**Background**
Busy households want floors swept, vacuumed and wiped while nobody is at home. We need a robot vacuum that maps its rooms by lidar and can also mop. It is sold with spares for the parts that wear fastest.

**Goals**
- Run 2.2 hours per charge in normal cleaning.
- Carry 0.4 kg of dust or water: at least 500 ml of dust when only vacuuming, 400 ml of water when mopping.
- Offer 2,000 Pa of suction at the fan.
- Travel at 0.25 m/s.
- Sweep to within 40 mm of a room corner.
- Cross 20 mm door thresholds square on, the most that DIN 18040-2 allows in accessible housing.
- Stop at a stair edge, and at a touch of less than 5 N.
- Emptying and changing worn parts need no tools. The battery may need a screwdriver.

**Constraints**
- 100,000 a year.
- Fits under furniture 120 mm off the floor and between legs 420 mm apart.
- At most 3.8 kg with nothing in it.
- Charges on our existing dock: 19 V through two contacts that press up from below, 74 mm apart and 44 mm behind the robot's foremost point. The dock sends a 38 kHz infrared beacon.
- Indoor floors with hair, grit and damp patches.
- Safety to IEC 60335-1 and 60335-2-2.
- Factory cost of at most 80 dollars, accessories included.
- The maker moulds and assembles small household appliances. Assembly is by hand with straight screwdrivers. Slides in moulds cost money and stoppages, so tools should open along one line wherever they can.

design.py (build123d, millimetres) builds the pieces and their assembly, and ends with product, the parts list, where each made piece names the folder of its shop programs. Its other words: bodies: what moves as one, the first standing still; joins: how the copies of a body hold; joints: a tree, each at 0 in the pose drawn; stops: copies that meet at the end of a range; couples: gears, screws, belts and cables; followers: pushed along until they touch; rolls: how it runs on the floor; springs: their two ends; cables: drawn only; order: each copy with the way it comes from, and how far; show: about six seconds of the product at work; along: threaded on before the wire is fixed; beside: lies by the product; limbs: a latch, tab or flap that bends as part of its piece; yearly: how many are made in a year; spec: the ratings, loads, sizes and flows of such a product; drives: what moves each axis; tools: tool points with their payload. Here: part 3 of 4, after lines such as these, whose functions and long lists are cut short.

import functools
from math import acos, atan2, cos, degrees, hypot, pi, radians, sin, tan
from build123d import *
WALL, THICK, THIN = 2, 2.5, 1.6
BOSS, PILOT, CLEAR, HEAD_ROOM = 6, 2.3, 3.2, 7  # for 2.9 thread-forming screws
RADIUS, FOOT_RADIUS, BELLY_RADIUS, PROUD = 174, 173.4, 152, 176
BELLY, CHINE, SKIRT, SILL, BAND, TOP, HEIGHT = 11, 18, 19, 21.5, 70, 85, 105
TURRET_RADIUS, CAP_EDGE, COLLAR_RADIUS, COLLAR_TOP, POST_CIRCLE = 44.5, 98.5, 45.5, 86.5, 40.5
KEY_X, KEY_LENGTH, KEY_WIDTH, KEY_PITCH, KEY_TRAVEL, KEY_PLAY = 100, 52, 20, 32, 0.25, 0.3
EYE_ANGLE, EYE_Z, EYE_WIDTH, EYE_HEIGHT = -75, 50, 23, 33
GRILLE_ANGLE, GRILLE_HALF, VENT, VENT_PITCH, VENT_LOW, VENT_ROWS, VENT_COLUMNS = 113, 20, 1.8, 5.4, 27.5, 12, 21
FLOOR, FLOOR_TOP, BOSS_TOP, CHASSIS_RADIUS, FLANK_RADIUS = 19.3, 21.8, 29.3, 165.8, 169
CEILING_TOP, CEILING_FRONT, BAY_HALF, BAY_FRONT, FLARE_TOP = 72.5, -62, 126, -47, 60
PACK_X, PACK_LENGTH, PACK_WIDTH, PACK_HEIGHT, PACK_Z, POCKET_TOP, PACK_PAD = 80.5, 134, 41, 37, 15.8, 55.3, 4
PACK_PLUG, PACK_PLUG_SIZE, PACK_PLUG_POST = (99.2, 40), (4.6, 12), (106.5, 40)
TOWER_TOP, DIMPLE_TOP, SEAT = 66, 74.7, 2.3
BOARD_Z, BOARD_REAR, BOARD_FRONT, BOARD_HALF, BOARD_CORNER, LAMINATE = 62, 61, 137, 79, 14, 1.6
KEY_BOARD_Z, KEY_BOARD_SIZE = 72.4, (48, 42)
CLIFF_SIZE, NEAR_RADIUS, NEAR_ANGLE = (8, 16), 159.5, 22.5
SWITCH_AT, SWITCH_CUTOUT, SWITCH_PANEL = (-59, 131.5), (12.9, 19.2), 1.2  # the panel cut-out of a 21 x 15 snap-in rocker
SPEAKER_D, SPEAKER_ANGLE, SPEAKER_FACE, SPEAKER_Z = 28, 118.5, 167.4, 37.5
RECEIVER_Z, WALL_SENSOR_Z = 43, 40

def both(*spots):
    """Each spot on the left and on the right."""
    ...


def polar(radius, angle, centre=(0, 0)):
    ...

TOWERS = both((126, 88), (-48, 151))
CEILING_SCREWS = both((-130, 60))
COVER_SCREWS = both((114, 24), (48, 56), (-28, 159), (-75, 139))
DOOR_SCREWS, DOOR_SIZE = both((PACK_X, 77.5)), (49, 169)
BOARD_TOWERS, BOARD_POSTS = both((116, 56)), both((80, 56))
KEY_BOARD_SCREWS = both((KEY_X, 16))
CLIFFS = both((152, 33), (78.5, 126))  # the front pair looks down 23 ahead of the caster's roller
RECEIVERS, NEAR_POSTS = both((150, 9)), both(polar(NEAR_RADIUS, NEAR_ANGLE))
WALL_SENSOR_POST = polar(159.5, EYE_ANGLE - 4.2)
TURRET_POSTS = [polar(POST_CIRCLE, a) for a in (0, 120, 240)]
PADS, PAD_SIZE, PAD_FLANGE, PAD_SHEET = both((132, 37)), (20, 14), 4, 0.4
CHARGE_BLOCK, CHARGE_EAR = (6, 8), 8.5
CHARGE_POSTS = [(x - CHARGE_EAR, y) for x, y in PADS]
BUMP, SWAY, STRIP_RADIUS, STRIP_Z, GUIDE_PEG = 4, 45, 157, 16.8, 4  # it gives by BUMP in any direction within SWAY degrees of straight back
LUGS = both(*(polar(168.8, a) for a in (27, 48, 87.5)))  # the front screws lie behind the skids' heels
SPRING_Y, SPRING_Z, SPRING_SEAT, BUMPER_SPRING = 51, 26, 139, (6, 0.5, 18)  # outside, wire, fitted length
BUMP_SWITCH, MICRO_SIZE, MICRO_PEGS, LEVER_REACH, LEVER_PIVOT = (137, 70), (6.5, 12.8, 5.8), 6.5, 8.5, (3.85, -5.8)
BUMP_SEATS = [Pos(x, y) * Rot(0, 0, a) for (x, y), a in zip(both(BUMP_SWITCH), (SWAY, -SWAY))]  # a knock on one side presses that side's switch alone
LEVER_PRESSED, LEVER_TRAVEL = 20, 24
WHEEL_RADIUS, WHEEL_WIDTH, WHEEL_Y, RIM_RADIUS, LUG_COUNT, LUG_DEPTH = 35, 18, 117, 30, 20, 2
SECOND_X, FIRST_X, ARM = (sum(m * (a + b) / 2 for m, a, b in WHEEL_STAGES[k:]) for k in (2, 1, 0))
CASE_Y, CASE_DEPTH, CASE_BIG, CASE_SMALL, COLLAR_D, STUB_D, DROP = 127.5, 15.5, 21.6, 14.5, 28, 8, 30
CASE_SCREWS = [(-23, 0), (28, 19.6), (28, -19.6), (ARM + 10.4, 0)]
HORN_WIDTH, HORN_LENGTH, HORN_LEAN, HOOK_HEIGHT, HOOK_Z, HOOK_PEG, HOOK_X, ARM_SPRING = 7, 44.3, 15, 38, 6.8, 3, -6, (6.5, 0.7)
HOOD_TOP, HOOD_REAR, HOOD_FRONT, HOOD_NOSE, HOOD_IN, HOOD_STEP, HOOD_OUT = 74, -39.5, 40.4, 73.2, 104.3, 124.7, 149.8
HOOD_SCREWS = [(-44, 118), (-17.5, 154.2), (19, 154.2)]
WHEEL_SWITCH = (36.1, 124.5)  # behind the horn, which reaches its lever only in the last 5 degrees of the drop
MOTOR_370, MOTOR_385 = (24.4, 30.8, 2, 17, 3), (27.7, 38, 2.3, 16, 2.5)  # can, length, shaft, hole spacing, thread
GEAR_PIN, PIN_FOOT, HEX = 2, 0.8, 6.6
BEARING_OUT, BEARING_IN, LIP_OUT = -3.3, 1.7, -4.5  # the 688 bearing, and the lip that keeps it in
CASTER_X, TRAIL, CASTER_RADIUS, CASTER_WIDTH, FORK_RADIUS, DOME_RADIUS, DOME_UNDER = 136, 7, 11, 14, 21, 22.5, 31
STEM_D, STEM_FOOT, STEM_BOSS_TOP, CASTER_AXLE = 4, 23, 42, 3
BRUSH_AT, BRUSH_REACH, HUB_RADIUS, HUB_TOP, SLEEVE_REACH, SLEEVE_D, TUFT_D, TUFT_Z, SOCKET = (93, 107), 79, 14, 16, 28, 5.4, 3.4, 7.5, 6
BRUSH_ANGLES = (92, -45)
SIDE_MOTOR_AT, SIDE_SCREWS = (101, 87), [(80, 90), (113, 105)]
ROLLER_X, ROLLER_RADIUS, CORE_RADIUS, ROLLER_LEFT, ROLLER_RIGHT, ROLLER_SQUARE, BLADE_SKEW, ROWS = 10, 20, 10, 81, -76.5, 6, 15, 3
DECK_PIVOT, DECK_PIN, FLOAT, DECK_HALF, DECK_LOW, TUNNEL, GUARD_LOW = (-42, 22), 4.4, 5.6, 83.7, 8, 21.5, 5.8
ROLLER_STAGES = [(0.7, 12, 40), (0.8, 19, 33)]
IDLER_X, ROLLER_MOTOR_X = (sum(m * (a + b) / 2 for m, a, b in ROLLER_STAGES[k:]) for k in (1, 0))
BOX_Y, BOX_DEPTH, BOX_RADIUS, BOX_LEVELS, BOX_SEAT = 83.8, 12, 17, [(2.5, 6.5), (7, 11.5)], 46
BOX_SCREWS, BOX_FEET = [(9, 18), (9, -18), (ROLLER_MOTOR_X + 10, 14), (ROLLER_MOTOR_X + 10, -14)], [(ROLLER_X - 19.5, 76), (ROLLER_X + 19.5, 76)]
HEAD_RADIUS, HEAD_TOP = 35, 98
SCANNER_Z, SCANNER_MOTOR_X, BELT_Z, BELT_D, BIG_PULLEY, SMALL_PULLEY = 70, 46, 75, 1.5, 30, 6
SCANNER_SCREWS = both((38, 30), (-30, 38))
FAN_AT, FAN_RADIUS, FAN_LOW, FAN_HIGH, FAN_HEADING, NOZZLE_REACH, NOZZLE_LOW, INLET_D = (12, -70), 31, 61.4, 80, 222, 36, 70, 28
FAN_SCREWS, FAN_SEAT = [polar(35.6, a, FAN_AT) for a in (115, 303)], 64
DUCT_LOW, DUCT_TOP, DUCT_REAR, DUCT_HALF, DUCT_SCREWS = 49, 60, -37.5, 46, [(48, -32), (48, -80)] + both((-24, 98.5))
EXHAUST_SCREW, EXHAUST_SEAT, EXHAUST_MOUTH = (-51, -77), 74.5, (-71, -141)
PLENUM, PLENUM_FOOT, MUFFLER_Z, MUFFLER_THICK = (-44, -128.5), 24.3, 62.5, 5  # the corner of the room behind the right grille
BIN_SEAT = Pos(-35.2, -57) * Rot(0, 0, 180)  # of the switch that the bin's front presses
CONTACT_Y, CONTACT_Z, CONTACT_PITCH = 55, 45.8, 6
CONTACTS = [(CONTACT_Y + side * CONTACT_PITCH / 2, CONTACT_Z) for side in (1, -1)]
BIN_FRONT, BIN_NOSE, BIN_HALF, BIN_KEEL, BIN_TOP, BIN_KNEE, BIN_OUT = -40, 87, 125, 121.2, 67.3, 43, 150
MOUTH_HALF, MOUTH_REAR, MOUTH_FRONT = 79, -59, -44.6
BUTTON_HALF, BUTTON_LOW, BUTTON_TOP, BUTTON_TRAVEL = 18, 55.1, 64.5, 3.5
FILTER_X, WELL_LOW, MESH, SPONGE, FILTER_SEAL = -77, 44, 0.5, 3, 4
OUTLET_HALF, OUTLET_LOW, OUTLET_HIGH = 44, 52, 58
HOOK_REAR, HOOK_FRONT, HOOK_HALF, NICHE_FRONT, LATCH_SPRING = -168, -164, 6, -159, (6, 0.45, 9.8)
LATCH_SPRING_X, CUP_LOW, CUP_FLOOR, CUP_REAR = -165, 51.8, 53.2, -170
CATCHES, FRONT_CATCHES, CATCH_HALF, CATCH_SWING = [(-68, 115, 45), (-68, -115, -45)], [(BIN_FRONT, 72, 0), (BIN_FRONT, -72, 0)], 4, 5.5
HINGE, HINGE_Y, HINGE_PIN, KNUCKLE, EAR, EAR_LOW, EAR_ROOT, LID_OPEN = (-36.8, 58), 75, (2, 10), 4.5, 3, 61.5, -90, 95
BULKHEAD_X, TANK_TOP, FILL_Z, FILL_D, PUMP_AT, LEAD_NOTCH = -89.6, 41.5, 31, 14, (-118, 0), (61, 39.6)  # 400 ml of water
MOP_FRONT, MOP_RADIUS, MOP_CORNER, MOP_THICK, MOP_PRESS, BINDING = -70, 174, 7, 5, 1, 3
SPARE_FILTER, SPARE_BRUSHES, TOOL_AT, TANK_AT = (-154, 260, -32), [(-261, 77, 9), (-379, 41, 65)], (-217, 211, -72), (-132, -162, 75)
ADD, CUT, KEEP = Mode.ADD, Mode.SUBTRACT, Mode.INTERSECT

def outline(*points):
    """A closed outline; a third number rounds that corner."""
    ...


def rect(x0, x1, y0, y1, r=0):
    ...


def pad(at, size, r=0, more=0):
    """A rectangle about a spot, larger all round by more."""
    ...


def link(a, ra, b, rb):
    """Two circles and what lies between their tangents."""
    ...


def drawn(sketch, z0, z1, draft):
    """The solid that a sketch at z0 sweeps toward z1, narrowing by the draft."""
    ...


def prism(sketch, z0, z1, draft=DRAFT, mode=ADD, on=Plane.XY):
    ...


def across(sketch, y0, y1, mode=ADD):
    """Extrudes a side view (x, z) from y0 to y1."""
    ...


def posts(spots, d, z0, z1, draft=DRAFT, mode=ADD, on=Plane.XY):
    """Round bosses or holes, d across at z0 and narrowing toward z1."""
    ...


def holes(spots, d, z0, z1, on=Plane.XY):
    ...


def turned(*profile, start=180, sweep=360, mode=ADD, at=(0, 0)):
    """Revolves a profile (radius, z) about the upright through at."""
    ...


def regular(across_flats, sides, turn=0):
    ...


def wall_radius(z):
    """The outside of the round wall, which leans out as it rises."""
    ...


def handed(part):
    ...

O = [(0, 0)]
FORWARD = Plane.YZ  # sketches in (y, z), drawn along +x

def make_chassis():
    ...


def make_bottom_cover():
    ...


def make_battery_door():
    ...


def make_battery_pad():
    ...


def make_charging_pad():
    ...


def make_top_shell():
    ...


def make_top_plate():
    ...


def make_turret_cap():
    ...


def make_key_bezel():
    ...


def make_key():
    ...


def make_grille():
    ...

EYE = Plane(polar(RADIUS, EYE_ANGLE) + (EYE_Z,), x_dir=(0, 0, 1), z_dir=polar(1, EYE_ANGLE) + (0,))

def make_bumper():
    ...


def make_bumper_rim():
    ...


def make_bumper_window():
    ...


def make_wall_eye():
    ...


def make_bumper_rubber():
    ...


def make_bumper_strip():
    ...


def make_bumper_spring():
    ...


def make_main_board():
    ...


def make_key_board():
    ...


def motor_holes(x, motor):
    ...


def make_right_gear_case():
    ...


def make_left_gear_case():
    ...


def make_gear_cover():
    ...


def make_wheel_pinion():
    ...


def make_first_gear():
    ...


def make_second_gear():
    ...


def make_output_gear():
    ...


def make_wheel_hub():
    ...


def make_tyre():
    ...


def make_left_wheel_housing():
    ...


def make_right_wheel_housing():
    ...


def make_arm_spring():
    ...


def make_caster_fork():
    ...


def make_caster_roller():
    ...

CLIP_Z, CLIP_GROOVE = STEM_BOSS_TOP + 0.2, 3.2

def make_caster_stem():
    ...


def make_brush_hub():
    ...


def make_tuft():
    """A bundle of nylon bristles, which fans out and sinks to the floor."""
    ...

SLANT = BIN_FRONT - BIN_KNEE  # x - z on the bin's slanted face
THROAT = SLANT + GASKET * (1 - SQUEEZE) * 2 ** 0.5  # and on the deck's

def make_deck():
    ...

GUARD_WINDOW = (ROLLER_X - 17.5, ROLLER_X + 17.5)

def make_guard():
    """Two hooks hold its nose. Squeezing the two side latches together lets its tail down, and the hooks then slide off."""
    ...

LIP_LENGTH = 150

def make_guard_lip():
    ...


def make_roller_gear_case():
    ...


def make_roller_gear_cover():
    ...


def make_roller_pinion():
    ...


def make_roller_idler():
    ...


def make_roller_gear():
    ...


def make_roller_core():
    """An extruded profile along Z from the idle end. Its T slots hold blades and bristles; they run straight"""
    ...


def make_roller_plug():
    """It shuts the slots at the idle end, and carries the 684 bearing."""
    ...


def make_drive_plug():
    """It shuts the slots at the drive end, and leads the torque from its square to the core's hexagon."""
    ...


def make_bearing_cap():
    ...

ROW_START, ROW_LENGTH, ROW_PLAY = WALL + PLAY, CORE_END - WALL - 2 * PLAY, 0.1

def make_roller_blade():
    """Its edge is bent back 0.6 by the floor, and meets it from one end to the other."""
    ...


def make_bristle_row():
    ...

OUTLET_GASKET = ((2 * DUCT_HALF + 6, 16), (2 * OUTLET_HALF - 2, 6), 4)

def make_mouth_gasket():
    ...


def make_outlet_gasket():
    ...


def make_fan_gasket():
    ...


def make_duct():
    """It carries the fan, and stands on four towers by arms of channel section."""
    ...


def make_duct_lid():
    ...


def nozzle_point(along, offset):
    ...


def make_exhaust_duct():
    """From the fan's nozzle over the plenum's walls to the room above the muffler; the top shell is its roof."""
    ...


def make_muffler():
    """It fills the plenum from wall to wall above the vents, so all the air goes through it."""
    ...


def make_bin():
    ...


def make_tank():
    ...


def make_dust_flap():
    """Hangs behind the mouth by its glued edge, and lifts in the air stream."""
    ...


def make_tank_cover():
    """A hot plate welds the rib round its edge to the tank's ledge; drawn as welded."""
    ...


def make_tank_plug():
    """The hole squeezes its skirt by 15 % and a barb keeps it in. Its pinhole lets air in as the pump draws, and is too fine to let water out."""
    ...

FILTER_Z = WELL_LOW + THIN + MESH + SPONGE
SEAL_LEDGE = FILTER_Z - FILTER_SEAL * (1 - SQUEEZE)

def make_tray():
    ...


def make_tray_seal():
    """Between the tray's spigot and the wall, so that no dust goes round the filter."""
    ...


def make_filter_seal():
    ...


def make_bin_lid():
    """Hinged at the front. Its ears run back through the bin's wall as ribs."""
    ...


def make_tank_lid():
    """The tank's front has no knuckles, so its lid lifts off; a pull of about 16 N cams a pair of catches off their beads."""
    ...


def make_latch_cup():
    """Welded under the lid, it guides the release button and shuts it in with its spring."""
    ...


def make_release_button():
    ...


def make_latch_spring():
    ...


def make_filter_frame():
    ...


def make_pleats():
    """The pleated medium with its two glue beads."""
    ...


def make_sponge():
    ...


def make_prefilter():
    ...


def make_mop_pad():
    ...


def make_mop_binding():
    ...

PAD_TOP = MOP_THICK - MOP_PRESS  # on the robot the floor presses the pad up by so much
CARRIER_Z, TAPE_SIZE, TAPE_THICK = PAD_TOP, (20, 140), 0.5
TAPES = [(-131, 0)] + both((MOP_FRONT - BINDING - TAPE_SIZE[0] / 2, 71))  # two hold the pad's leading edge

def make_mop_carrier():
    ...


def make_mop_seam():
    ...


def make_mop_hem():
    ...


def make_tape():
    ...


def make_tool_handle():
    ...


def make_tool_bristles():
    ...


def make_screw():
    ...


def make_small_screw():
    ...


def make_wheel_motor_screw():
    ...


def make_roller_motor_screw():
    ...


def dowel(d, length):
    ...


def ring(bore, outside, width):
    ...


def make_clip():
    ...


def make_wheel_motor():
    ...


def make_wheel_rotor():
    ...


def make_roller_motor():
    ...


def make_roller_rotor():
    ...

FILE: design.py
@functools.cache
def make_left_brush_motor():
    with BuildPart() as motor:
        prism(link(BRUSH_AT, 13.5, SIDE_MOTOR_AT, 13), FLOOR_TOP, 33, 0)
        posts([SIDE_MOTOR_AT], 24.4, 33, 53, 0)
        posts([SIDE_MOTOR_AT], 6, 53, 55, 0)
        for at in SIDE_SCREWS:
            prism(link(at, 3.6, (97, 97), 6), BOSS_TOP, BOSS_TOP + WALL, 0)
        for side in (1, -1):
            prism(pad((SIDE_MOTOR_AT[0] + 8 * side, SIDE_MOTOR_AT[1]), (0.5, 2)), 53, 56, 0)
        holes(SIDE_SCREWS, CLEAR, BOSS_TOP, BOSS_TOP + WALL)
        turned((0, FLOOR_TOP), (4.05, FLOOR_TOP), (4.05, 24.8), (11.5, 24.8), (11.5, 29.2), (0, 29.2), mode=CUT, at=BRUSH_AT)
    return motor.part


def make_right_brush_motor():
    return handed(make_left_brush_motor())


def make_brush_post():
    half = SOCKET / 2 - 0.1
    with BuildPart() as post:
        turned((0, HUB_TOP), (4, HUB_TOP), (4, 25), (11, 25), (11, 29), (0, 29))
        prism(regular(2 * half, 4), HUB_TOP, 9.9, 0)
        across(outline((-half, 10.05), (half, 10.05), (half + 0.55, 9.5), (half - 0.3, 7.5), (0.3 - half, 7.5), (-half - 0.55, 9.5)), -2, 2)
        prism(rect(-1.5, 1.5, -4, 4), 7, HUB_TOP - 0.5, 0, CUT)
    return post.part


def make_scanner_base():
    motor = (SCANNER_MOTOR_X, 0)
    with BuildPart() as base:
        prism(link((0, 0), 37, motor, 12.5), SCANNER_Z, SCANNER_Z + 8, 0)
        for at in SCANNER_SCREWS:
            prism(link(at, 4, (at[0] * 0.6, at[1] * 0.6), 5), SCANNER_Z, SCANNER_Z + 3, 0)
        prism(link((0, 0), 35.6, motor, 11), SCANNER_Z + WALL, SCANNER_Z + 8, 0, CUT)
        turned((5, SCANNER_Z), (14, SCANNER_Z), (14, SCANNER_Z + 3), (12.5, SCANNER_Z + 3), (12.5, SCANNER_Z + 10), (5, SCANNER_Z + 10))  # seat of the 6805 bearing, round the power coil
        posts([motor], 24.4, SCANNER_Z, SCANNER_Z - 12.5, 0)
        prism(rect(16, 26, -8, 8), SCANNER_Z, SCANNER_Z - 4, 0)
        holes([motor], 2.06, SCANNER_Z - 10, SCANNER_Z + WALL)
        turned((0, SCANNER_Z - 9.2), (9, SCANNER_Z - 9.2), (9, SCANNER_Z - 2.8), (0, SCANNER_Z - 2.8), mode=CUT, at=motor)
        holes(SCANNER_SCREWS, CLEAR, SCANNER_Z, SCANNER_Z + 3)
    return base.part


def groove(radius):
    return (radius + 1, BELT_Z - 2), (radius + 1, BELT_Z - 1), (radius - BELT_D / 2, BELT_Z - 1), (radius - BELT_D / 2, BELT_Z + 1), (radius + 1, BELT_Z + 1)


def make_scanner_head():
    with BuildPart() as head:
        turned((18.48, SCANNER_Z + 3), *groove(BIG_PULLEY), (BIG_PULLEY + 1, SCANNER_Z + 9), (HEAD_RADIUS, SCANNER_Z + 9), (HEAD_RADIUS, HEAD_TOP, 1.5), (0, HEAD_TOP), (0, SCANNER_Z + 11),
               (17, SCANNER_Z + 11), (17, SCANNER_Z + 10), (18.48, SCANNER_Z + 10))
        holes([(-13, 92)], 7, 24, 40, FORWARD)  # laser
        holes([(12, 92)], 9.5, 24, 40, FORWARD)  # lens
    return head.part


def make_scanner_pulley():
    with BuildPart() as pulley:
        turned((0, SCANNER_Z - 9), (8.6, SCANNER_Z - 9), (8.6, SCANNER_Z - 3), (1, SCANNER_Z - 3), (1, BELT_Z - 2), *groove(SMALL_PULLEY), (SMALL_PULLEY + 1, BELT_Z + 2), (0, BELT_Z + 2))
    return pulley.part


def make_scanner_belt():
    with BuildPart() as belt:
        for more, mode in ((BELT_D / 2, ADD), (-BELT_D / 2, CUT)):
            prism(link((0, 0), BIG_PULLEY + more, (SCANNER_MOTOR_X, 0), SMALL_PULLEY + more), BELT_Z - BELT_D / 2, BELT_Z + BELT_D / 2, 0, mode)
    return belt.part


def make_fan_housing():
    def nozzle(i, reach):
        return outline(nozzle_point(0, i), nozzle_point(reach, i), nozzle_point(reach, FAN_RADIUS - 0.1 - i), nozzle_point(0, FAN_RADIUS - 0.1 - i))
    with BuildPart() as fan:
        posts([FAN_AT], 2 * FAN_RADIUS, FAN_LOW, FAN_HIGH, 0)
        prism(nozzle(0, NOZZLE_REACH), NOZZLE_LOW, FAN_HIGH, 0)
        for at in FAN_SCREWS:
            prism(link(at, 3.5, FAN_AT, 8), FAN_SEAT + 1, FAN_SEAT + 2.5, 0)
        holes([FAN_AT], 2 * FAN_RADIUS - 3, FAN_LOW + 1.5, FAN_HIGH - 1.5)
        prism(nozzle(1.5, NOZZLE_REACH + 1), NOZZLE_LOW + 1.5, FAN_HIGH - 1.5, 0, CUT)
        turned((0, FAN_HIGH - 1), (10, FAN_HIGH - 1), (10, FAN_HIGH - 8), (1.55, FAN_HIGH - 8), (1.55, FAN_HIGH - 4), (3, FAN_HIGH - 4), (3, FAN_HIGH - 2.6), (0, FAN_HIGH - 2.6), at=FAN_AT)  # stator
        holes([FAN_AT], INLET_D - 2, FAN_LOW, FAN_LOW + 1.5)
        holes(FAN_SCREWS, CLEAR, FAN_SEAT, FAN_SEAT + 3)
    return fan.part


def make_impeller():
    top = FAN_HIGH - 2.2
    with BuildPart() as impeller:
        turned((0, top - 9.5), (8, top - 9.5), (12.2, top - 7), (12.2, top - 1.2), (25, top - 1.2), (25, top), (10.4, top), (10.4, top - 6), (1.5, top - 6), (1.5, top - 1.6), (2.8, top - 1.6), (2.8, top - 0.6), (0, top - 0.6))
        blade = outline((13, -0.8), (17.8, -5.1), (21.2, -11.9), (22, -11.5), (18.5, -4.5), (13.5, 0))
        add([Rot(0, 0, a) * drawn(blade, FAN_LOW + 2.2, top - 1, 0) for a in range(0, 360, 40)])
    return impeller.part


def make_battery():
    """Eight 18650 cells in a sleeve, with the protection board along one side."""
    cell = PACK_HEIGHT / 2
    with BuildPart() as pack:
        for x in (-1, 1):
            posts([(x * (cell / 2 - 0.05) - 2, cell + z * (cell / 2 - 0.05)) for z in (-1, 1)], cell + 0.1, -PACK_LENGTH / 2, PACK_LENGTH / 2, 0, on=Plane.XZ)
        across(rect(-cell / 2 - 2, cell / 2 - 2, 2, PACK_HEIGHT - 2), -PACK_LENGTH / 2, PACK_LENGTH / 2)
        across(rect(-cell, PACK_WIDTH / 2, cell / 2, 1.5 * cell), -PACK_LENGTH / 2, PACK_LENGTH / 2)
    return pack.part


def make_battery_socket():
    """In the pocket's roof: the pack's pigtail plugs in from below, so the pack is changed through its door."""
    with BuildPart() as socket:
        prism(pad(PACK_PLUG, PACK_PLUG_SIZE), POCKET_TOP - 5, POCKET_TOP + 3.6, 0)
        prism(link(PACK_PLUG, 2.2, PACK_PLUG_POST, 3.5), POCKET_TOP, POCKET_TOP + WALL, 0)
        holes([PACK_PLUG_POST], CLEAR, POCKET_TOP, POCKET_TOP + WALL)
    return socket.part


def make_microswitch():
    """A subminiature switch on its side, facing +X."""
    with BuildPart() as switch:
        prism(pad((0, 0), MICRO_SIZE), 0, MICRO_SIZE[2], 0)
        holes([(-1.5, s * MICRO_PEGS / 2) for s in (1, -1)], 2, 0, MICRO_SIZE[2])
        for y in (-5, 5):
            prism(pad((-MICRO_SIZE[0] / 2 - 1, y), (2, 0.5)), 2.4, 3.4, 0)
    return switch.part


def make_switch_lever():
    face = MICRO_SIZE[0] / 2
    with BuildPart() as lever:
        posts([LEVER_PIVOT], 2 * (LEVER_PIVOT[0] - face), 1, 4.8, 0)
        prism(outline((LEVER_PIVOT[0] + 0.15, LEVER_PIVOT[1] - 0.1), (LEVER_REACH, 3.8), (LEVER_REACH - 0.3, 4), (LEVER_PIVOT[0] - 0.15, LEVER_PIVOT[1] + 0.1)), 1, 4.8, 0)
    return lever.part


def make_tact_switch():
    with BuildPart() as switch:
        prism(regular(6, 4), 0, 3.4, 0)
        holes(O, 3.6, 1.2, 3.4)
        holes(O, 4.4, 1.2, 2.2 + KEY_TRAVEL)
    return switch.part


def make_tact_button():
    with BuildPart() as button:
        posts(O, 3.5, 1.2 + KEY_TRAVEL, 4.3, 0)
        posts(O, 4.3, 1.2 + KEY_TRAVEL, 2.2 + KEY_TRAVEL, 0)
    return button.part


def make_cliff_sensor():
    with BuildPart() as sensor:
        prism(pad((0, 0), CLIFF_SIZE, 1, -0.1), FLOOR, FLOOR_TOP, 0)
        prism(pad((0, 0), (CLIFF_SIZE[0], CLIFF_SIZE[1] + 2), 1), FLOOR_TOP, 30, 0)
        prism(pad((0, 0), (4.5, 10)), 30, 35, 0)
        holes(both((0, 3.5)), 5, FLOOR, FLOOR + 2)
    return sensor.part

def make_wall_sensor():
    """Looks along +X, EYE_ANGLE round from the nose."""
    foot = polar(hypot(*WALL_SENSOR_POST), -4.2)
    with BuildPart() as sensor:
        prism(rect(158, 164, -6, 6), WALL_SENSOR_Z, 60, 0)
        prism(link(foot, 3.5, (161, -3), 3), WALL_SENSOR_Z, WALL_SENSOR_Z + WALL, 0)
        holes([foot], CLEAR, WALL_SENSOR_Z, WALL_SENSOR_Z + WALL)
        holes([(0, EYE_Z - 4.5), (0, EYE_Z + 4.5)], 5, 162, 165, FORWARD)
    return sensor.part


def make_proximity_sensor():
    """An emitter and a receiver, either side of its screw, look along +X through the bumper's window."""
    eyes = both((0, 7.5))
    with BuildPart() as sensor:
        prism(pad((0, 0), (7, 22)), 0, WALL, 0)
        for at in eyes:
            prism(pad(at, (7, 7)), WALL, 10, 0)
        holes([(y, 6) for _, y in eyes], 5, 1.5, 4, FORWARD)
        holes(O, CLEAR, 0, WALL)
    return sensor.part


def make_dock_receiver():
    with BuildPart() as receiver:
        prism(rect(-4, 13, -4, 4, 1), 0, WALL, 0)
        prism(rect(6, 13, -4, 4, 1), WALL, 11, 0)
        posts([(0, 7)], 4, 13, 14.5, 20, on=FORWARD)
        holes(O, CLEAR, 0, WALL)
    return receiver.part


def make_speaker():
    with BuildPart() as speaker:
        turned((0, 1.5), (11.5, 0.8), (12, 0), (SPEAKER_D / 2, 0), (SPEAKER_D / 2, 2.6), (7, 3.4), (7, 5), (0, 5))
    return speaker.part


def make_main_switch():
    barb = SWITCH_CUTOUT[1] / 2 + 0.5
    with BuildPart() as switch:
        prism(pad((0, 0), (21, 15)), 0, 2, 0)
        prism(pad((0, 0), (19, 12.7)), -11, 0, 0)
        across(outline((-8.3, 2), (8.3, 2), (8.3, 5.1), (-8.3, 3)), -5, 5)
        for side in (1, -1):
            prism(pad((3.5 * side, 0), (0.8, 4.8)), -17, -11, 0)
            # a sprung wing at each end opens behind the panel
            across(outline(*((side * x, z) for x, z in ((8, -0.5), (8, -9), (9.5, -9), (9.5, -0.5)))), -2.5, 2.5, CUT)
            across(outline(*((side * x, z) for x, z in ((8.8, -9), (9.5, -9), (barb, -SWITCH_PANEL), (barb - 0.7, -SWITCH_PANEL)))), -2, 2)
    return switch.part


def make_charge_contact():
    """It stands in the chassis floor, and its sprung pin meets the back of a charging pad as the bottom cover goes on."""
    ear, top = (-CHARGE_EAR, 0), BOSS_TOP + WALL
    with BuildPart() as block:
        prism(pad((0, 0), CHARGE_BLOCK), BELLY + 4, top, 0)
        prism(link(ear, 3.2, (-1, 0), 3.2), BOSS_TOP, top, 0)
        holes([ear], CLEAR, BOSS_TOP, top)
        posts(O, 2.5, BELLY + 4, BELLY - 0.8 + PAD_SHEET, 0)  # the pad pushes it in by 1.5
    return block.part


def make_tank_socket():
    with BuildPart() as block:
        prism(rect(DUCT_REAR + 0.5, DUCT_REAR + 8, -6, 6), CONTACT_Z - 2, DUCT_LOW, 0)
        posts([(s * CONTACT_PITCH / 2, CONTACT_Z) for s in (1, -1)], 1.5, DUCT_REAR + 0.5, BIN_FRONT, 0, on=FORWARD)  # the tank's pads push them in by 0.8
    return block.part


def make_tank_contact():
    with BuildPart() as plate:
        prism(rect(BIN_FRONT - 0.2, BIN_FRONT + 0.8, -2.4, 2.4), CONTACT_Z - 2.5, CONTACT_Z + 2.5, 0)
    return plate.part


def make_pump():
    with BuildPart() as pump:
        prism(pad((0, 0), (15, 20), 2), 0, 15, 0)
        posts([(0, 7.5)], 12, -10, -34, 0, on=Plane.XZ)
        posts([(0, 4)], 4, 10, 15, 0, on=Plane.XZ)
        holes(O, 3, 0, 5)
        holes([(0, 4)], 2.5, 0, 15, Plane.XZ)
    return pump.part


# ---------------------------------------------------------------- places

SIDES = (1, -1)  # left, right
FLIP = Rot(180, 0, 0)
ALONG_X = Rot(0, 90, 0)
ARMS = [Plane((0, side * CASE_Y, WHEEL_RADIUS), x_dir=(1, 0, 0), z_dir=(0, side, 0)).location for side in SIDES]
BOX = Plane((ROLLER_X, BOX_Y, ROLLER_RADIUS), x_dir=(0, 0, 1), z_dir=(0, 1, 0)).location
ROLLER = Plane((ROLLER_X, ROLLER_RIGHT, ROLLER_RADIUS), x_dir=(0, 0, 1), z_dir=(0, 1, 0)).location
CASTER_AXIS = Pos(CASTER_X - TRAIL, 0, CASTER_RADIUS) * Rot(90, 0, 0)
BRUSHES = [Pos(*at) * Rot(0, 0, a) for at, a in zip(both(BRUSH_AT), BRUSH_ANGLES)] + [Pos(x, y) * Rot(0, 0, a) for x, y, a in SPARE_BRUSHES]
FILTERS = [Pos(FILTER_X, 0, FILTER_Z) * Rot(0, 0, 90), Pos(*SPARE_FILTER[:2]) * Rot(0, 0, SPARE_FILTER[2])]
TOOL = Pos(*TOOL_AT[:2]) * Rot(0, 0, TOOL_AT[2])
LID_TOP, LID_NOSE = BIN_TOP + WALL, BIN_FRONT + 2.4
TANK_TILT = atan2(CEILING_TOP - 0.2 - LID_TOP, LID_NOSE - HOOK_REAR - 0.8)
TANK = Pos(*TANK_AT[:2], LID_TOP * cos(TANK_TILT) + LID_NOSE * sin(TANK_TILT)) * Rot(0, 0, TANK_AT[2]) * FLIP * Rot(0, -degrees(TANK_TILT), 0)
CONTAINERS = [Location(), TANK]
FILL = Plane((-wall_radius(FILL_Z), 0, FILL_Z), x_dir=(0, 1, 0), z_dir=(-1, 0, 0))
MOP = TANK * Pos(0, 0, -MOP_PRESS)
MOUTH_X = -48
MOUTH = Pos(MOUTH_X, 0, MOUTH_X - THROAT) * Rot(0, -45, 0)
FLAP = Pos(MOUTH_FRONT, 0, MOUTH_FRONT - SLANT + WALL * 2 ** 0.5) * Rot(0, -45, 0)
OVER = Pos(0, 0, MICRO_SIZE[2]) * FLIP
BUMP_SWITCHES = [seat * Pos(0, 0, FLOOR_TOP) * turn for seat, turn in zip(BUMP_SEATS, (Location(), OVER))]
WHEEL_SWITCHES = [Pos(WHEEL_SWITCH[0], side * WHEEL_SWITCH[1], HOOD_TOP) * turn for side, turn in zip(SIDES, (Location(), OVER))]
BIN_SWITCH = BIN_SEAT * Pos(0, 0, DUCT_LOW + THIN)
NEAR_SENSORS = [Rot(0, 0, side * NEAR_ANGLE) * Pos(NEAR_RADIUS, 0, WALL_SENSOR_Z) for side in SIDES]
HINGE_PINS = [Plane((HINGE[0], side * (HINGE_Y - (KNUCKLE + HINGE_PIN[1]) / 2), HINGE[1]), x_dir=(1, 0, 0), z_dir=(0, side, 0)).location for side in SIDES]
PRESSED = Pos(*LEVER_PIVOT) * Rot(0, 0, LEVER_PRESSED) * Pos(*LEVER_PIVOT).inverse()
SPEAKER = Rot(0, 0, SPEAKER_ANGLE) * Pos(SPEAKER_FACE, 0, SPEAKER_Z) * Rot(0, -90, 0)
KEYS = [Pos(KEY_X + side * KEY_PITCH / 2, 0, KEY_BOARD_Z + LAMINATE) for side in SIDES]
SPRING_LINE, SPRING_LEVEL = CASE_Y + HOOK_Z, WHEEL_RADIUS + HOOK_HEIGHT


def from_above(spots, z):
    return [Pos(x, y, z) for x, y in spots]


def from_below(spots, z):
    return [Pos(x, y, z) * FLIP for x, y in spots]


SCREWS = {
    "left wheel": [ARMS[0] * Pos(0, 0, WHEEL_Y - WHEEL_WIDTH / 2 - CASE_Y + 6) * FLIP],
    "right wheel": [ARMS[1] * Pos(0, 0, WHEEL_Y - WHEEL_WIDTH / 2 - CASE_Y + 6) * FLIP],
    "housings": from_above(both(*HOOD_SCREWS), BOSS_TOP + WALL),
    "side drives": from_above(both(*SIDE_SCREWS), BOSS_TOP + WALL),
    "sensors": from_above(RECEIVERS, RECEIVER_Z + WALL) + from_above([WALL_SENSOR_POST] + NEAR_POSTS, WALL_SENSOR_Z + WALL),
    "socket": from_above([PACK_PLUG_POST], POCKET_TOP + WALL) + from_above(CHARGE_POSTS, BOSS_TOP + WALL),
    "duct": from_above(DUCT_SCREWS, DUCT_LOW + THIN),
    "fan": from_above(FAN_SCREWS, FAN_SEAT + 2.5),
    "board": from_above(BOARD_TOWERS + BOARD_POSTS, BOARD_Z + LAMINATE),
    "turret": from_below(TURRET_POSTS, COLLAR_TOP - WALL),
    "scanner": from_below(SCANNER_SCREWS, SCANNER_Z),
    "keys": from_below(KEY_BOARD_SCREWS, KEY_BOARD_Z),
    "exhaust": from_below([EXHAUST_SCREW], EXHAUST_SEAT - WALL),
    "top": from_below(TOWERS, TOWER_TOP - SEAT) + from_below(CEILING_SCREWS, DIMPLE_TOP - SEAT),
    "strip": from_below(LUGS, STRIP_Z),
    "gearbox": from_above(BOX_FEET, BOX_SEAT + WALL),
    "cover": from_below(COVER_SCREWS, FLOOR - WALL),
    "door": from_below(DOOR_SCREWS, FLOOR - WALL),
}
SMALL_SCREWS = [arm * at for arm in ARMS for at in from_above(CASE_SCREWS, CASE_DEPTH + WALL)] + [BOX * at for at in from_above(BOX_SCREWS, BOX_DEPTH + 1.8)]

if __name__ == "__main__":
    screw, small_screw, grille, cover, wheel_pinion, first_gear, second_gear, output_gear = (
        make_screw(), make_small_screw(), make_grille(), make_gear_cover(), make_wheel_pinion(), make_first_gear(), make_second_gear(), make_output_gear())
    tyre, wheel_motor, wheel_rotor, hub, blade, row, tray, button = (
        make_tyre(), make_wheel_motor(), make_wheel_rotor(), make_brush_hub(), make_roller_blade(), make_bristle_row(), make_tray(), make_release_button())
    assembly = Compound(children=[
        Location() * make_chassis(),  # Chassis-1
        Location() * make_bottom_cover(),  # Bottom cover-1
        Pos(PACK_X, 0) * make_battery_door(),  # Battery door-1
        Pos(PACK_X, 0, BELLY + WALL) * make_battery_pad(),  # Battery pad-1
        Pos(PACK_X, 0, PACK_Z) * make_battery(),  # Battery-1
        Location() * make_battery_socket(),  # Battery socket-1
        *[Pos(x, y, BELLY + WALL) * make_charging_pad() for x, y in PADS],  # Charging pad
        *[Pos(x, y) * make_charge_contact() for x, y in PADS],  # Charge contact
        Location() * make_top_shell(),  # Top shell-1
        Location() * make_top_plate(),  # Top plate-1
        Location() * make_turret_cap(),  # Turret cap-1
        Pos(KEY_X, 0) * make_key_bezel(),  # Key bezel-1
        Pos(KEY_X, 0) * make_key(),  # Key-1
        Pos(KEY_X, 0, KEY_BOARD_Z) * make_key_board(),  # Key board-1
        *[at * make_tact_switch() for at in KEYS],  # Tact switch
        *[at * make_tact_button() for at in KEYS],  # Tact button
        Pos(0, 0, BOARD_Z) * make_main_board(),  # Main board-1
        *[Rot(0, 0, side * GRILLE_ANGLE) * grille for side in SIDES],  # Grille
        Location() * make_bumper(),  # Bumper-1
        Location() * make_bumper_rim(),  # Bumper rim-1
        Location() * make_bumper_window(),  # Bumper window-1
        EYE.location * make_wall_eye(),  # Wall eye-1
        Location() * make_bumper_rubber(),  # Bumper rubber-1
        Location() * make_bumper_strip(),  # Bumper strip-1
        *[Pos(SPRING_SEAT + 0.1, side * SPRING_Y, SPRING_Z) * ALONG_X * make_bumper_spring() for side in SIDES],  # Bumper spring
        *[at * make_microswitch() for at in BUMP_SWITCHES + WHEEL_SWITCHES + [BIN_SWITCH]],  # Microswitch
        *[at * make_switch_lever() for at in BUMP_SWITCHES + WHEEL_SWITCHES + [BIN_SWITCH * PRESSED]],  # Switch lever
        Location() * make_left_wheel_housing(),  # Left wheel housing-1
        Location() * make_right_wheel_housing(),  # Right wheel housing-1
        ARMS[0] * make_left_gear_case(),  # Left gear case-1
        ARMS[1] * make_right_gear_case(),  # Right gear case-1
        *[arm * cover for arm in ARMS],  # Gear cover
        *[arm * Pos(ARM, 0) * wheel_motor for arm in ARMS],  # Wheel motor
        *[arm * Pos(ARM, 0) * wheel_rotor for arm in ARMS],  # Wheel rotor
        *[arm * at * make_wheel_motor_screw() for arm in ARMS for at in from_above(motor_holes(ARM, MOTOR_370), WALL)],  # Wheel motor screw
        *[arm * Pos(ARM, 0) * wheel_pinion for arm in ARMS],  # Wheel pinion
        *[arm * Pos(FIRST_X, 0) * first_gear for arm in ARMS],  # First gear
        *[arm * Pos(SECOND_X, 0) * second_gear for arm in ARMS],  # Second gear
        *[arm * output_gear for arm in ARMS],  # Output gear
        *[arm * Pos(x, 0, PIN_FOOT) * dowel(GEAR_PIN, 16) for arm in ARMS for x in (FIRST_X, SECOND_X)],  # Gear pin
        *[arm * Pos(0, 0, BEARING_OUT) * ring(8, 10.6, 5) for arm in ARMS],  # Wheel bearing inner
        *[arm * Pos(0, 0, BEARING_OUT) * ring(11, 16, 5) for arm in ARMS],  # Wheel bearing outer
        *[arm * make_wheel_hub() for arm in ARMS],  # Wheel hub
        *[arm * tyre for arm in ARMS],  # Tyre
        *[Pos(HOOK_X, side * SPRING_LINE, SPRING_LEVEL) * ALONG_X * make_arm_spring() for side in SIDES],  # Arm spring
        Pos(CASTER_X, 0) * make_caster_fork(),  # Caster fork-1
        Pos(CASTER_X, 0) * make_caster_stem(),  # Caster stem-1
        Pos(CASTER_X, 0, CLIP_Z) * make_clip(),  # Caster clip-1
        CASTER_AXIS * make_caster_roller(),  # Caster roller-1
        CASTER_AXIS * Pos(0, 0, -10) * dowel(CASTER_AXLE, 20),  # Caster axle-1
        Location() * make_left_brush_motor(),  # Left brush motor-1
        Location() * make_right_brush_motor(),  # Right brush motor-1
        BRUSHES[0] * make_brush_post(),  # Left brush post-1
        BRUSHES[1] * make_brush_post(),  # Right brush post-1
        *[at * hub for at in BRUSHES],  # Brush hub
        *[at * Rot(0, 0, a) * make_tuft() for at in BRUSHES for a in (0, 120, 240)],  # Tuft
        Location() * make_deck(),  # Deck-1
        Location() * make_guard(),  # Guard-1
        Pos(GUARD_WINDOW[0] - 1.5, LIP_LENGTH / 2, GUARD_LOW) * Rot(90, 0, 0) * make_guard_lip(),  # Guard lip-1
        MOUTH * make_mouth_gasket(),  # Mouth gasket-1
        BOX * make_roller_gear_case(),  # Roller gear case-1
        BOX * make_roller_gear_cover(),  # Roller gear cover-1
        BOX * Pos(ROLLER_MOTOR_X, 0) * make_roller_motor(),  # Roller motor-1
        BOX * Pos(ROLLER_MOTOR_X, 0) * make_roller_rotor(),  # Roller rotor-1
        *[BOX * at * make_roller_motor_screw() for at in from_above(motor_holes(ROLLER_MOTOR_X, MOTOR_385), WALL)],  # Roller motor screw
        BOX * Pos(ROLLER_MOTOR_X, 0) * make_roller_pinion(),  # Roller pinion-1
        BOX * Pos(IDLER_X, 0) * make_roller_idler(),  # Roller idler-1
        BOX * Pos(IDLER_X, 0, PIN_FOOT) * dowel(GEAR_PIN, 14),  # Idler pin-1
        BOX * make_roller_gear(),  # Roller gear-1
        ROLLER * make_roller_core(),  # Roller core-1
        ROLLER * make_roller_plug(),  # Roller plug-1
        ROLLER * make_drive_plug(),  # Drive plug-1
        *[ROLLER * Pos(0, 0, ROW_START) * Rot(0, 0, 360 * k / ROWS) * blade for k in range(ROWS)],  # Roller blade
        *[ROLLER * Pos(0, 0, ROW_START) * Rot(0, 0, 360 * (k + 0.5) / ROWS) * row for k in range(ROWS)],  # Bristle row
        ROLLER * Pos(0, 0, -5) * ring(4, 5.6, 4),  # Roller bearing inner-1
        ROLLER * Pos(0, 0, -5) * ring(6, 9, 4),  # Roller bearing outer-1
        ROLLER * make_bearing_cap(),  # Bearing cap-1
        Location() * make_scanner_base(),  # Scanner base-1
        Rot(0, 0, 60) * make_scanner_head(),  # Scanner head-1
        Pos(SCANNER_MOTOR_X, 0) * make_scanner_pulley(),  # Scanner pulley-1
        Location() * make_scanner_belt(),  # Scanner belt-1
        Pos(0, 0, SCANNER_Z + 3) * ring(25, 28.8, 7),  # Scanner bearing inner-1
        Pos(0, 0, SCANNER_Z + 3) * ring(29.2, 37, 7),  # Scanner bearing outer-1
        Location() * make_duct(),  # Duct-1
        Location() * make_duct_lid(),  # Duct lid-1
        Pos(DUCT_REAR - OUTLET_GASKET[2], 0, (OUTLET_LOW + OUTLET_HIGH) / 2) * FORWARD.location * make_outlet_gasket(),  # Outlet gasket-1
        Pos(*FAN_AT, DUCT_TOP) * make_fan_gasket(),  # Fan gasket-1
        *[Pos(x, y, FAN_SEAT) * ring(CLEAR, 6.4, 1) for x, y in FAN_SCREWS],  # Fan mount
        Location() * make_fan_housing(),  # Fan-1
        Pos(*FAN_AT) * make_impeller(),  # Impeller-1
        Location() * make_exhaust_duct(),  # Exhaust duct-1
        Pos(0, 0, MUFFLER_Z) * make_muffler(),  # Muffler-1
        *[Pos(*at) * make_cliff_sensor() for at in CLIFFS],  # Cliff sensor
        Rot(0, 0, EYE_ANGLE) * make_wall_sensor(),  # Wall sensor-1
        *[Pos(x, y, RECEIVER_Z) * make_dock_receiver() for x, y in RECEIVERS],  # Dock receiver
        *[at * make_proximity_sensor() for at in NEAR_SENSORS],  # Proximity sensor
        SPEAKER * make_speaker(),  # Speaker-1
        Pos(*SWITCH_AT, FLOOR) * Rot(0, 0, 90) * FLIP * make_main_switch(),  # Main switch-1
        Pos(0, CONTACT_Y) * make_tank_socket(),  # Tank socket-1
        Location() * make_bin(),  # Bin-1
        *[at * FLAP * make_dust_flap() for at in CONTAINERS],  # Dust flap
        *[at * tray for at in CONTAINERS],  # Tray
        *[at * make_tray_seal() for at in CONTAINERS],  # Tray seal
        *[at * Pos(FILTER_X, 0, SEAL_LEDGE) * make_filter_seal() for at in CONTAINERS],  # Filter seal
        Location() * make_bin_lid(),  # Bin lid-1
        *[at * dowel(*HINGE_PIN) for at in HINGE_PINS],  # Hinge pin
        TANK * make_tank_lid(),  # Tank lid-1
        *[at * make_latch_cup() for at in CONTAINERS],  # Latch cup
        *[at * button for at in CONTAINERS],  # Release button
        *[at * Pos(LATCH_SPRING_X, 0, CUP_FLOOR) * make_latch_spring() for at in CONTAINERS],  # Latch spring
        *[at * Pos(FILTER_X, 0, WELL_LOW + THIN) * make_prefilter() for at in CONTAINERS],  # Prefilter
        *[at * Pos(FILTER_X, 0, WELL_LOW + THIN + MESH) * make_sponge() for at in CONTAINERS],  # Sponge
        *[at * make_filter_frame() for at in FILTERS + [TANK * FILTERS[0]]],  # Filter frame
        *[at * make_pleats() for at in FILTERS + [TANK * FILTERS[0]]],  # Pleats
        TANK * make_tank(),  # Tank-1
        TANK * make_tank_cover(),  # Tank cover-1
        TANK * FILL.location * make_tank_plug(),  # Tank plug-1
        TANK * Pos(*PUMP_AT, BELLY + WALL) * make_pump(),  # Pump-1
        *[TANK * Pos(0, y) * make_tank_contact() for y, _ in CONTACTS],  # Tank contact
        TANK * make_mop_carrier(),  # Mop carrier-1
        *[TANK * at * make_tape() for at in from_above(TAPES, PAD_TOP + TAPE_THICK)],  # Hook tape
        *[TANK * at * make_tape() for at in from_above(TAPES, PAD_TOP)],  # Loop tape
        MOP * make_mop_pad(),  # Mop pad-1
        MOP * make_mop_binding(),  # Mop binding-1
        MOP * make_mop_seam(),  # Mop seam-1
        MOP * make_mop_hem(),  # Mop hem-1
        TOOL * make_tool_handle(),  # Tool handle-1
        TOOL * make_tool_bristles(),  # Tool bristles-1
        *[at * screw for group in SCREWS.values() for at in group],  # Screw
        *[at * small_screw for at in SMALL_SCREWS],  # Small screw
    ])


# ---------------------------------------------------------------- product

def one(*names, number=1):
    return [f"{name}-{number}" for name in names]


def many(name, *numbers):
    return [f"{name}-{n}" for n in numbers]


def screws(group):
    first = sum(len(SCREWS[g]) for g in list(SCREWS)[:list(SCREWS).index(group)])
    return many("Screw", *range(first + 1, first + 1 + len(SCREWS[group])))


def tufts(n):
    return many("Tuft", 3 * n - 2, 3 * n - 1, 3 * n)


def put(copies, way=None, travel=40, **more):
    return {"put": [copies] if isinstance(copies, str) else copies, **({"from": list(way), "travel": travel} if way else {}), **more}


def built(name, steps, way=None, travel=40, **more):
    return [{"group": name, "steps": steps}, put("@" + name, way, travel, **more)]


def tapped(motor):
    return [{"male": False, "d": motor[4], "pitch": {3: 0.5, 2.5: 0.45}[motor[4]], "from": [0, y, 0], "to": [0, y, -3.6]} for _, y in motor_holes(0, motor)]


def hinge(name, on, at, axis, **more):
    return {"name": name, "type": "hinge", "on": on, "moves": name, "at": list(at), "axis": list(axis), **more}


def slide(name, on, at, axis, travel, **more):
    return {"name": name, "type": "slide", "on": on, "moves": name, "at": list(at), "axis": list(axis), "range": [0, travel], **more}


def mesh(follows, drive, stage, pinion_copy, wheel_copy):
    return {"follows": follows, "drive": drive, "ratio": -stage[2] / stage[1], "between": [pinion_copy, wheel_copy]}


UP, DOWN, AHEAD, BEHIND, LEFT, RIGHT = (0, 0, 1), (0, 0, -1), (1, 0, 0), (-1, 0, 0), (0, 1, 0), (0, -1, 0)
HANDS = [(1, "left", 1), (2, "right", -1)]
MATT, GLOSS, SMOKE, GREEN, GREY, WHITE, INNER = "#1d1d1f plastic", "#0b0a0b plastic", "#202226 clear", "#7fe8b9 plastic", "#8d8e88 plastic", "white plastic", "#2a2a2d plastic"
MADE = {
    "Chassis": ("PC-ABS V0", INNER), "Bottom cover": ("ABS", MATT), "Battery door": ("PC-ABS V0", MATT), "Battery pad": ("foam", "dark grey foam"), "Charging pad": ("brass C260", "nickel"),
    "Top shell": ("ABS", GLOSS), "Top plate": ("PC", GLOSS), "Turret cap": ("ABS", GLOSS), "Key bezel": ("ABS", "chrome"), "Key": ("PC", GLOSS),
    "Key board": ("FR4", "green plastic"), "Main board": ("FR4", "green plastic"), "Grille": ("ABS", MATT),
    "Bumper": ("ABS", MATT), "Bumper rim": ("ABS", GLOSS), "Bumper window": ("PC", "#141218 plastic"), "Wall eye": ("PC", GLOSS), "Bumper rubber": ("rubber EPDM", "black rubber"),
    "Bumper strip": ("ABS", MATT), "Bumper spring": ("stainless steel 304", "stainless steel"),
    "Left wheel housing": ("ABS", INNER), "Right wheel housing": ("ABS", INNER), "Left gear case": ("PA6-GF30", MATT), "Right gear case": ("PA6-GF30", MATT), "Gear cover": ("PA6-GF30", MATT),
    "Wheel pinion": ("PA6", WHITE), "First gear": ("acetal (POM)", WHITE), "Second gear": ("PA6", WHITE), "Output gear": ("acetal (POM)", WHITE),
    "Wheel hub": ("PA6", MATT), "Tyre": ("TPU", "black rubber"), "Arm spring": ("spring steel", "zinc steel"),
    "Caster fork": ("PA6", MATT), "Caster stem": ("cold-heading steel C10C", "zinc steel"), "Caster roller": ("acetal (POM)", GREY), "Brush hub": ("PP", GREEN),
    "Deck": ("ABS", INNER), "Guard": ("PC", GREEN), "Guard lip": ("rubber EPDM", "black rubber"), "Mouth gasket": ("foam", "dark grey foam"),
    "Roller gear case": ("PA6-GF30", MATT), "Roller gear cover": ("PA6-GF30", MATT), "Roller pinion": ("acetal (POM)", WHITE), "Roller idler": ("PA6", WHITE), "Roller gear": ("acetal (POM)", WHITE),
    "Roller core": ("ABS", GREY), "Roller plug": ("ABS", GREY), "Drive plug": ("ABS", GREY), "Roller blade": ("rubber NBR", "#7fe8b9 rubber"), "Bearing cap": ("ABS", GREEN),
    "Duct": ("ABS", INNER), "Duct lid": ("ABS", INNER), "Outlet gasket": ("foam", "dark grey foam"), "Fan gasket": ("foam", "dark grey foam"), "Exhaust duct": ("ABS", INNER), "Muffler": ("foam", "black foam"),
    "Bin": ("ABS", SMOKE), "Dust flap": ("rubber EPDM", "#2c2e24 rubber"), "Tray": ("ABS", GREEN), "Bin lid": ("ABS", SMOKE), "Release button": ("ABS", GREEN), "Latch spring": ("stainless steel 304", "stainless steel"),
    "Latch cup": ("ABS", GREEN), "Prefilter": ("fabric", "white fabric"), "Sponge": ("foam", "black foam"), "Filter seal": ("foam", "dark grey foam"), "Filter frame": ("ABS", WHITE),
    "Tank": ("ABS", GLOSS), "Tank lid": ("ABS", SMOKE), "Tank cover": ("ABS", GLOSS), "Tank plug": ("silicone", "black rubber"), "Mop carrier": ("ABS", GREY),
    "Mop pad": ("fabric", "#86e6c3 fabric"), "Tool handle": ("ABS", GREEN),
}
WHEEL_MOTOR, ROLLER_MOTOR = "DC motor RK-370 14.4 V 6 W 5000 rpm with knurled shaft and Hall encoder", "DC motor RS-385 14.4 V 15 W 7000 rpm with knurled shaft, suppressor and keyed socket"
SIDE_MOTOR, SCANNER, FAN = "side brush gear motor 14.4 V 2 W 50:1, %s hand", "laser scanner unit 5 V 2 W with its DC motor", "blower fan with brushless motor 14.4 V 28 W 2300 Pa"
LEVER_SWITCH, TACT, TAPE = "lever microswitch 30 V 0.1 A", "tact switch 6x6x4.3 12 V 50 mA", "hook and loop tape 20 mm"
THREAD = "polyester sewing thread, one row of chain stitch"
BOUGHT = {  # name, finish, material, grams
    "Battery": ("lithium-ion battery pack 14.4 V 5200 mAh, 8 cells 18650, with protection board and thermistor", "#2b6cc4 plastic", "steel", 400),
    "Battery socket": ("wire-to-wire socket with mounting ear, 3 poles 10 A", WHITE, "PA6", 1.5), "Caster axle": ("knurled steel pin 3 x 20", "zinc steel", "steel", 1.1),
    "Hinge pin": ("knurled stainless steel pin 2 x 10", "stainless steel", "stainless steel 304", 0.25),
    "Charge contact": ("spring contact block with mounting ear, 1 pin 3 A", "black plastic", "PA6", 1.2),
    "Proximity sensor": ("infrared proximity sensor module 3.3 V", "#30141a plastic", "PC", 1.5),
    "Tray seal": ("self-adhesive closed-cell foam strip 2 x 2", "dark grey foam", "foam", 0.4),
    "Tact switch": (TACT, "black plastic", "PA6", 0.2), "Tact button": (TACT, "black plastic", "PA6", 0.05),
    "Microswitch": (LEVER_SWITCH, "black plastic", "PA6", 0.6), "Switch lever": (LEVER_SWITCH, "stainless steel", "stainless spring steel 301", 0.1),
    "Wheel motor": (WHEEL_MOTOR, "zinc steel", "steel", 36), "Wheel rotor": (WHEEL_MOTOR, "copper", "steel", 22),
    "Roller motor": (ROLLER_MOTOR, "zinc steel", "steel", 48), "Roller rotor": (ROLLER_MOTOR, "copper", "steel", 27),
    "Left brush motor": (SIDE_MOTOR % "left", "#9a9da1 plastic", "ABS", 44), "Left brush post": (SIDE_MOTOR % "left", WHITE, "acetal (POM)", 3),
    "Right brush motor": (SIDE_MOTOR % "right", "#9a9da1 plastic", "ABS", 44), "Right brush post": (SIDE_MOTOR % "right", WHITE, "acetal (POM)", 3),

    "Tuft": ("nylon bristle tuft 3.4 x 65", "black plastic", "PA6", 0.4), "Bristle row": ("nylon strip brush with T back 13 x 151", "black plastic", "PA6", 3),
    "Tool bristles": ("nylon bristle tuft 16 x 24", "black plastic", "PA6", 0.5),
    "Scanner base": (SCANNER, "black plastic", "PC", 95), "Scanner head": (SCANNER, "#2fa070 plastic", "PC", 62), "Scanner pulley": (SCANNER, WHITE, "acetal (POM)", 10),
    "Scanner belt": ("elastic round belt 1.5 x 200", "black rubber", "rubber", 0.5),  # stretched to 218 on its pulleys
    "Fan": (FAN, "black plastic", "PBT-GF30", 125), "Impeller": (FAN, GREY, "PBT-GF30", 45), "Fan mount": ("rubber washer 3.2 x 6.4 x 1", "black rubber", "rubber", 0.05),
    "Cliff sensor": ("infrared cliff sensor module 3.3 V", "#30141a plastic", "PC", 2.5), "Wall sensor": ("infrared wall distance sensor 3.3 V", "#30141a plastic", "PC", 3),
    "Dock receiver": ("infrared receiver module 38 kHz 3.3 V", "black plastic", "PC", 1.5), "Speaker": ("speaker 28 mm 8 ohm 1 W", "black plastic", "steel", 7),
    "Tank socket": ("spring contact block, 2 pins 1 A", "black plastic", "PA6", 1), "Tank contact": ("contact pad 4.8 x 5 x 1, 1 A", "brass", "brass", 0.2),
    "Pump": ("submersible micro metering pump 5 V 0.5 W", WHITE, "ABS", 15), "Pleats": ("pleated HEPA filter medium 104 x 46 x 11", "#f4f2ea fabric", "fabric", 5),
    "Hook tape": (TAPE, "white fabric", "fabric", 1), "Loop tape": (TAPE, "white fabric", "fabric", 1), "Mop binding": ("bias binding tape 10 mm", "#dcf3ea fabric", "fabric", 3),
    "Mop seam": (THREAD, "#bff3de fabric", "fabric", 0.1), "Mop hem": (THREAD, "#bff3de fabric", "fabric", 0.1),
}
STANDARD = {
    "Screw": "TAPPING 2.9x9.5", "Small screw": "TAPPING 2.2x9.5", "Wheel motor screw": "ISO7045 M3x5", "Roller motor screw": "ISO7045 M2.5x5",  # the motor screws with thread lock
    "Gear pin": "ISO2338 2x16", "Idler pin": "ISO2338 2x14", "Caster clip": "DIN6799 3.2", "Main switch": "SWITCH rocker",
    "Wheel bearing inner": "BEARING 688", "Wheel bearing outer": "BEARING 688", "Roller bearing inner": "BEARING 684", "Roller bearing outer": "BEARING 684",
    "Scanner bearing inner": "BEARING 6805", "Scanner bearing outer": "BEARING 6805",
}
pieces = {name: {"folder": name.lower().replace(" ", "_"), "material": material, "finish": finish} for name, (material, finish) in MADE.items()}
pieces |= {name: dict(zip(("bought", "finish", "material", "grams"), row)) for name, row in BOUGHT.items()}
pieces |= {name: {"bought": size} for name, size in STANDARD.items()}
pieces["Wheel motor"]["threads"], pieces["Roller motor"]["threads"] = tapped(MOTOR_370), tapped(MOTOR_385)
pieces["Tuft"]["flexible"] = True

BLADES, BRISTLES = many("Roller blade", 1, 2, 3), many("Bristle row", 1, 2, 3)
HOOK_TAPES, LOOP_TAPES, LIDS = many("Hook tape", 1, 2, 3), many("Loop tape", 1, 2, 3), one("Bin lid", "Tank lid")
bodies = {
    "frame": ["Chassis-1"],
    "bumper": one("Bumper", "Bumper rim", "Bumper window", "Wall eye", "Bumper rubber", "Bumper strip") + screws("strip"),
    "caster": one("Caster fork", "Caster stem", "Caster clip", "Caster axle"), "caster roller": one("Caster roller"),
    "deck": one("Deck", "Guard", "Guard lip", "Mouth gasket", "Roller gear case", "Roller gear cover", "Roller motor", "Idler pin", "Bearing cap", "Roller bearing outer")
    + many("Roller motor screw", 1, 2) + many("Small screw", 9, 10, 11, 12) + screws("gearbox"),
    "roller": one("Roller core", "Roller plug", "Drive plug", "Roller gear", "Roller bearing inner") + BLADES + BRISTLES,
    "roller idler": one("Roller idler"), "roller rotor": one("Roller rotor", "Roller pinion"),
    "scanner": one("Scanner head", "Scanner bearing outer"), "scanner pulley": one("Scanner pulley"), "fan": one("Impeller"),
    "bin": one("Bin", "Dust flap", "Tray", "Tray seal", "Filter seal", "Prefilter", "Sponge", "Filter frame", "Pleats") + many("Hinge pin", 1, 2),
    "lid": one("Bin lid", "Latch cup", "Latch spring"), "release": one("Release button"), "bin lever": ["Switch lever-5"],
    "key": one("Key") + many("Tact button", 1, 2),
}
joints = [
    slide("bumper", "frame", (RADIUS, 0, SPRING_Z), BEHIND, BUMP),
    hinge("caster", "frame", (CASTER_X, 0, STEM_BOSS_TOP - 5), UP), hinge("caster roller", "caster", (CASTER_X - TRAIL, 0, CASTER_RADIUS), LEFT),
    hinge("deck", "frame", (DECK_PIVOT[0], 0, DECK_PIVOT[1]), RIGHT, range=[0, FLOAT]),  # over this float the mouth gasket stays 12 to 50 % squeezed
    hinge("roller", "deck", (ROLLER_X, 0, ROLLER_RADIUS), LEFT), hinge("roller idler", "deck", (ROLLER_X, BOX_Y + 7, ROLLER_RADIUS + IDLER_X), LEFT),
    hinge("roller rotor", "deck", (ROLLER_X, BOX_Y - 15, ROLLER_RADIUS + ROLLER_MOTOR_X), LEFT),
    hinge("scanner", "frame", (0, 0, BELT_Z), UP), hinge("scanner pulley", "frame", (SCANNER_MOTOR_X, 0, SCANNER_Z), UP), hinge("fan", "frame", (*FAN_AT, FAN_HIGH - 6), UP),
    slide("bin", "frame", (-110, 0, SILL), BEHIND, BIN_OUT, comes_out=True, after={"release": BUTTON_TRAVEL}, holds_by=one("Release button", "Chassis")),
    hinge("lid", "bin", (HINGE[0], 0, HINGE[1]), LEFT, range=[0, LID_OPEN], after={"bin": BIN_OUT, "left catch": CATCH_SWING, "right catch": CATCH_SWING}, holds_by=one("Bin lid", "Bin")),
    slide("release", "lid", (LATCH_SPRING_X, 0, BUTTON_TOP), DOWN, BUTTON_TRAVEL),
    hinge("bin lever", "frame", (BIN_SWITCH * Pos(*LEVER_PIVOT, 3)).position, UP, range=[-LEVER_PRESSED, LEVER_TRAVEL - LEVER_PRESSED]),
    slide("key", "frame", (KEY_X, 0, TOP), DOWN, KEY_TRAVEL, holds_by=one("Tact button", "Tact switch")),
]
stops = [
    {"joint": "bumper", "at": 0, "between": one("Bumper strip", "Chassis")}, {"joint": "bumper", "at": BUMP, "between": one("Bumper strip", "Chassis")},
    {"joint": "deck", "at": 0, "between": one("Deck", "Bottom cover")}, {"joint": "deck", "at": FLOAT, "between": one("Deck", "Chassis")},
    {"joint": "release", "at": 0, "between": one("Release button", "Bin lid")}, {"joint": "release", "at": BUTTON_TRAVEL, "between": one("Release button", "Latch cup")},
    *({"joint": "lid", "at": at, "between": one("Bin lid", "Bin")} for at in (0, LID_OPEN)),
    *({"joint": "key", "at": at, "between": one("Tact button", "Tact switch")} for at in (0, KEY_TRAVEL)),
]
couples = [
    mesh("roller idler", "roller", ROLLER_STAGES[1], "Roller idler-1", "Roller gear-1"), mesh("roller rotor", "roller idler", ROLLER_STAGES[0], "Roller pinion-1", "Roller idler-1"),
    {"follows": "scanner pulley", "drive": "scanner", "between": one("Scanner pulley", "Scanner head"), "belt": "Scanner belt-1"},
]
drives = [
    {"joint": "roller", "by": one("Roller motor", "Roller rotor"), "rated": 0.07, "peak": 0.3, "speed": 7200},
    {"joint": "scanner", "by": one("Scanner base", "Scanner pulley"), "rated": 0.003, "peak": 0.008, "speed": 1800},
    {"joint": "fan", "by": one("Fan", "Impeller"), "rated": 0.009, "peak": 0.02, "speed": 120000},
]
springs = [{"copy": "Latch spring-1", "from": ["lid", [LATCH_SPRING_X, 0, CUP_FLOOR]], "to": ["release", [LATCH_SPRING_X, 0, CUP_FLOOR + LATCH_SPRING[2]]]}]
joins = [[f"{a}-1", f"{b}-1", how] for a, b, how in (
    ("Top plate", "Top shell", "glue"), ("Key bezel", "Top plate", "glue"), ("Battery pad", "Battery door", "glue"), ("Speaker", "Chassis", "glue"), ("Muffler", "Chassis", "glue"),
    ("Main switch", "Chassis", "snap"), ("Bumper rim", "Bumper", "weld"), ("Bumper window", "Bumper", "weld"), ("Wall eye", "Bumper", "glue"), ("Bumper rubber", "Bumper", "glue"),
    ("Caster stem", "Caster fork", "press"), ("Caster axle", "Caster fork", "press"),
    ("Guard", "Deck", "snap"), ("Guard lip", "Guard", "glue"), ("Mouth gasket", "Deck", "glue"), ("Roller pinion", "Roller rotor", "press"),
    ("Roller plug", "Roller core", "glue"), ("Drive plug", "Roller core", "glue"), ("Roller bearing inner", "Roller plug", "press"), ("Roller bearing outer", "Bearing cap", "press"),
    ("Scanner bearing inner", "Scanner base", "press"), ("Scanner bearing outer", "Scanner head", "press"),
    ("Duct lid", "Duct", "weld"), ("Outlet gasket", "Duct", "glue"), ("Fan gasket", "Duct lid", "glue"), ("Tank socket", "Duct", "glue"), ("Dust flap", "Bin", "glue"),
    ("Tank cover", "Tank", "weld"), ("Tank plug", "Tank", "press"), ("Pump", "Tank", "glue"), ("Tank contact", "Tank", "glue"), ("Mop carrier", "Tank", "weld"),
    ("Mop binding", "Mop pad", "sew"), ("Mop seam", "Mop pad", "sew"), ("Mop hem", "Mop pad", "sew"), ("Tool bristles", "Tool handle", "glue"))]
joins += [["Tank lid-1", "Tank-1", "snap"], ["Tank contact-2", "Tank-1", "glue"], ["Dust flap-2", "Tank-1", "glue"], ["Microswitch-5", "Duct-1", "glue"]] + [[copy, "Chassis-1", "glue"] for copy in many("Cliff sensor", 1, 2, 3, 4)]
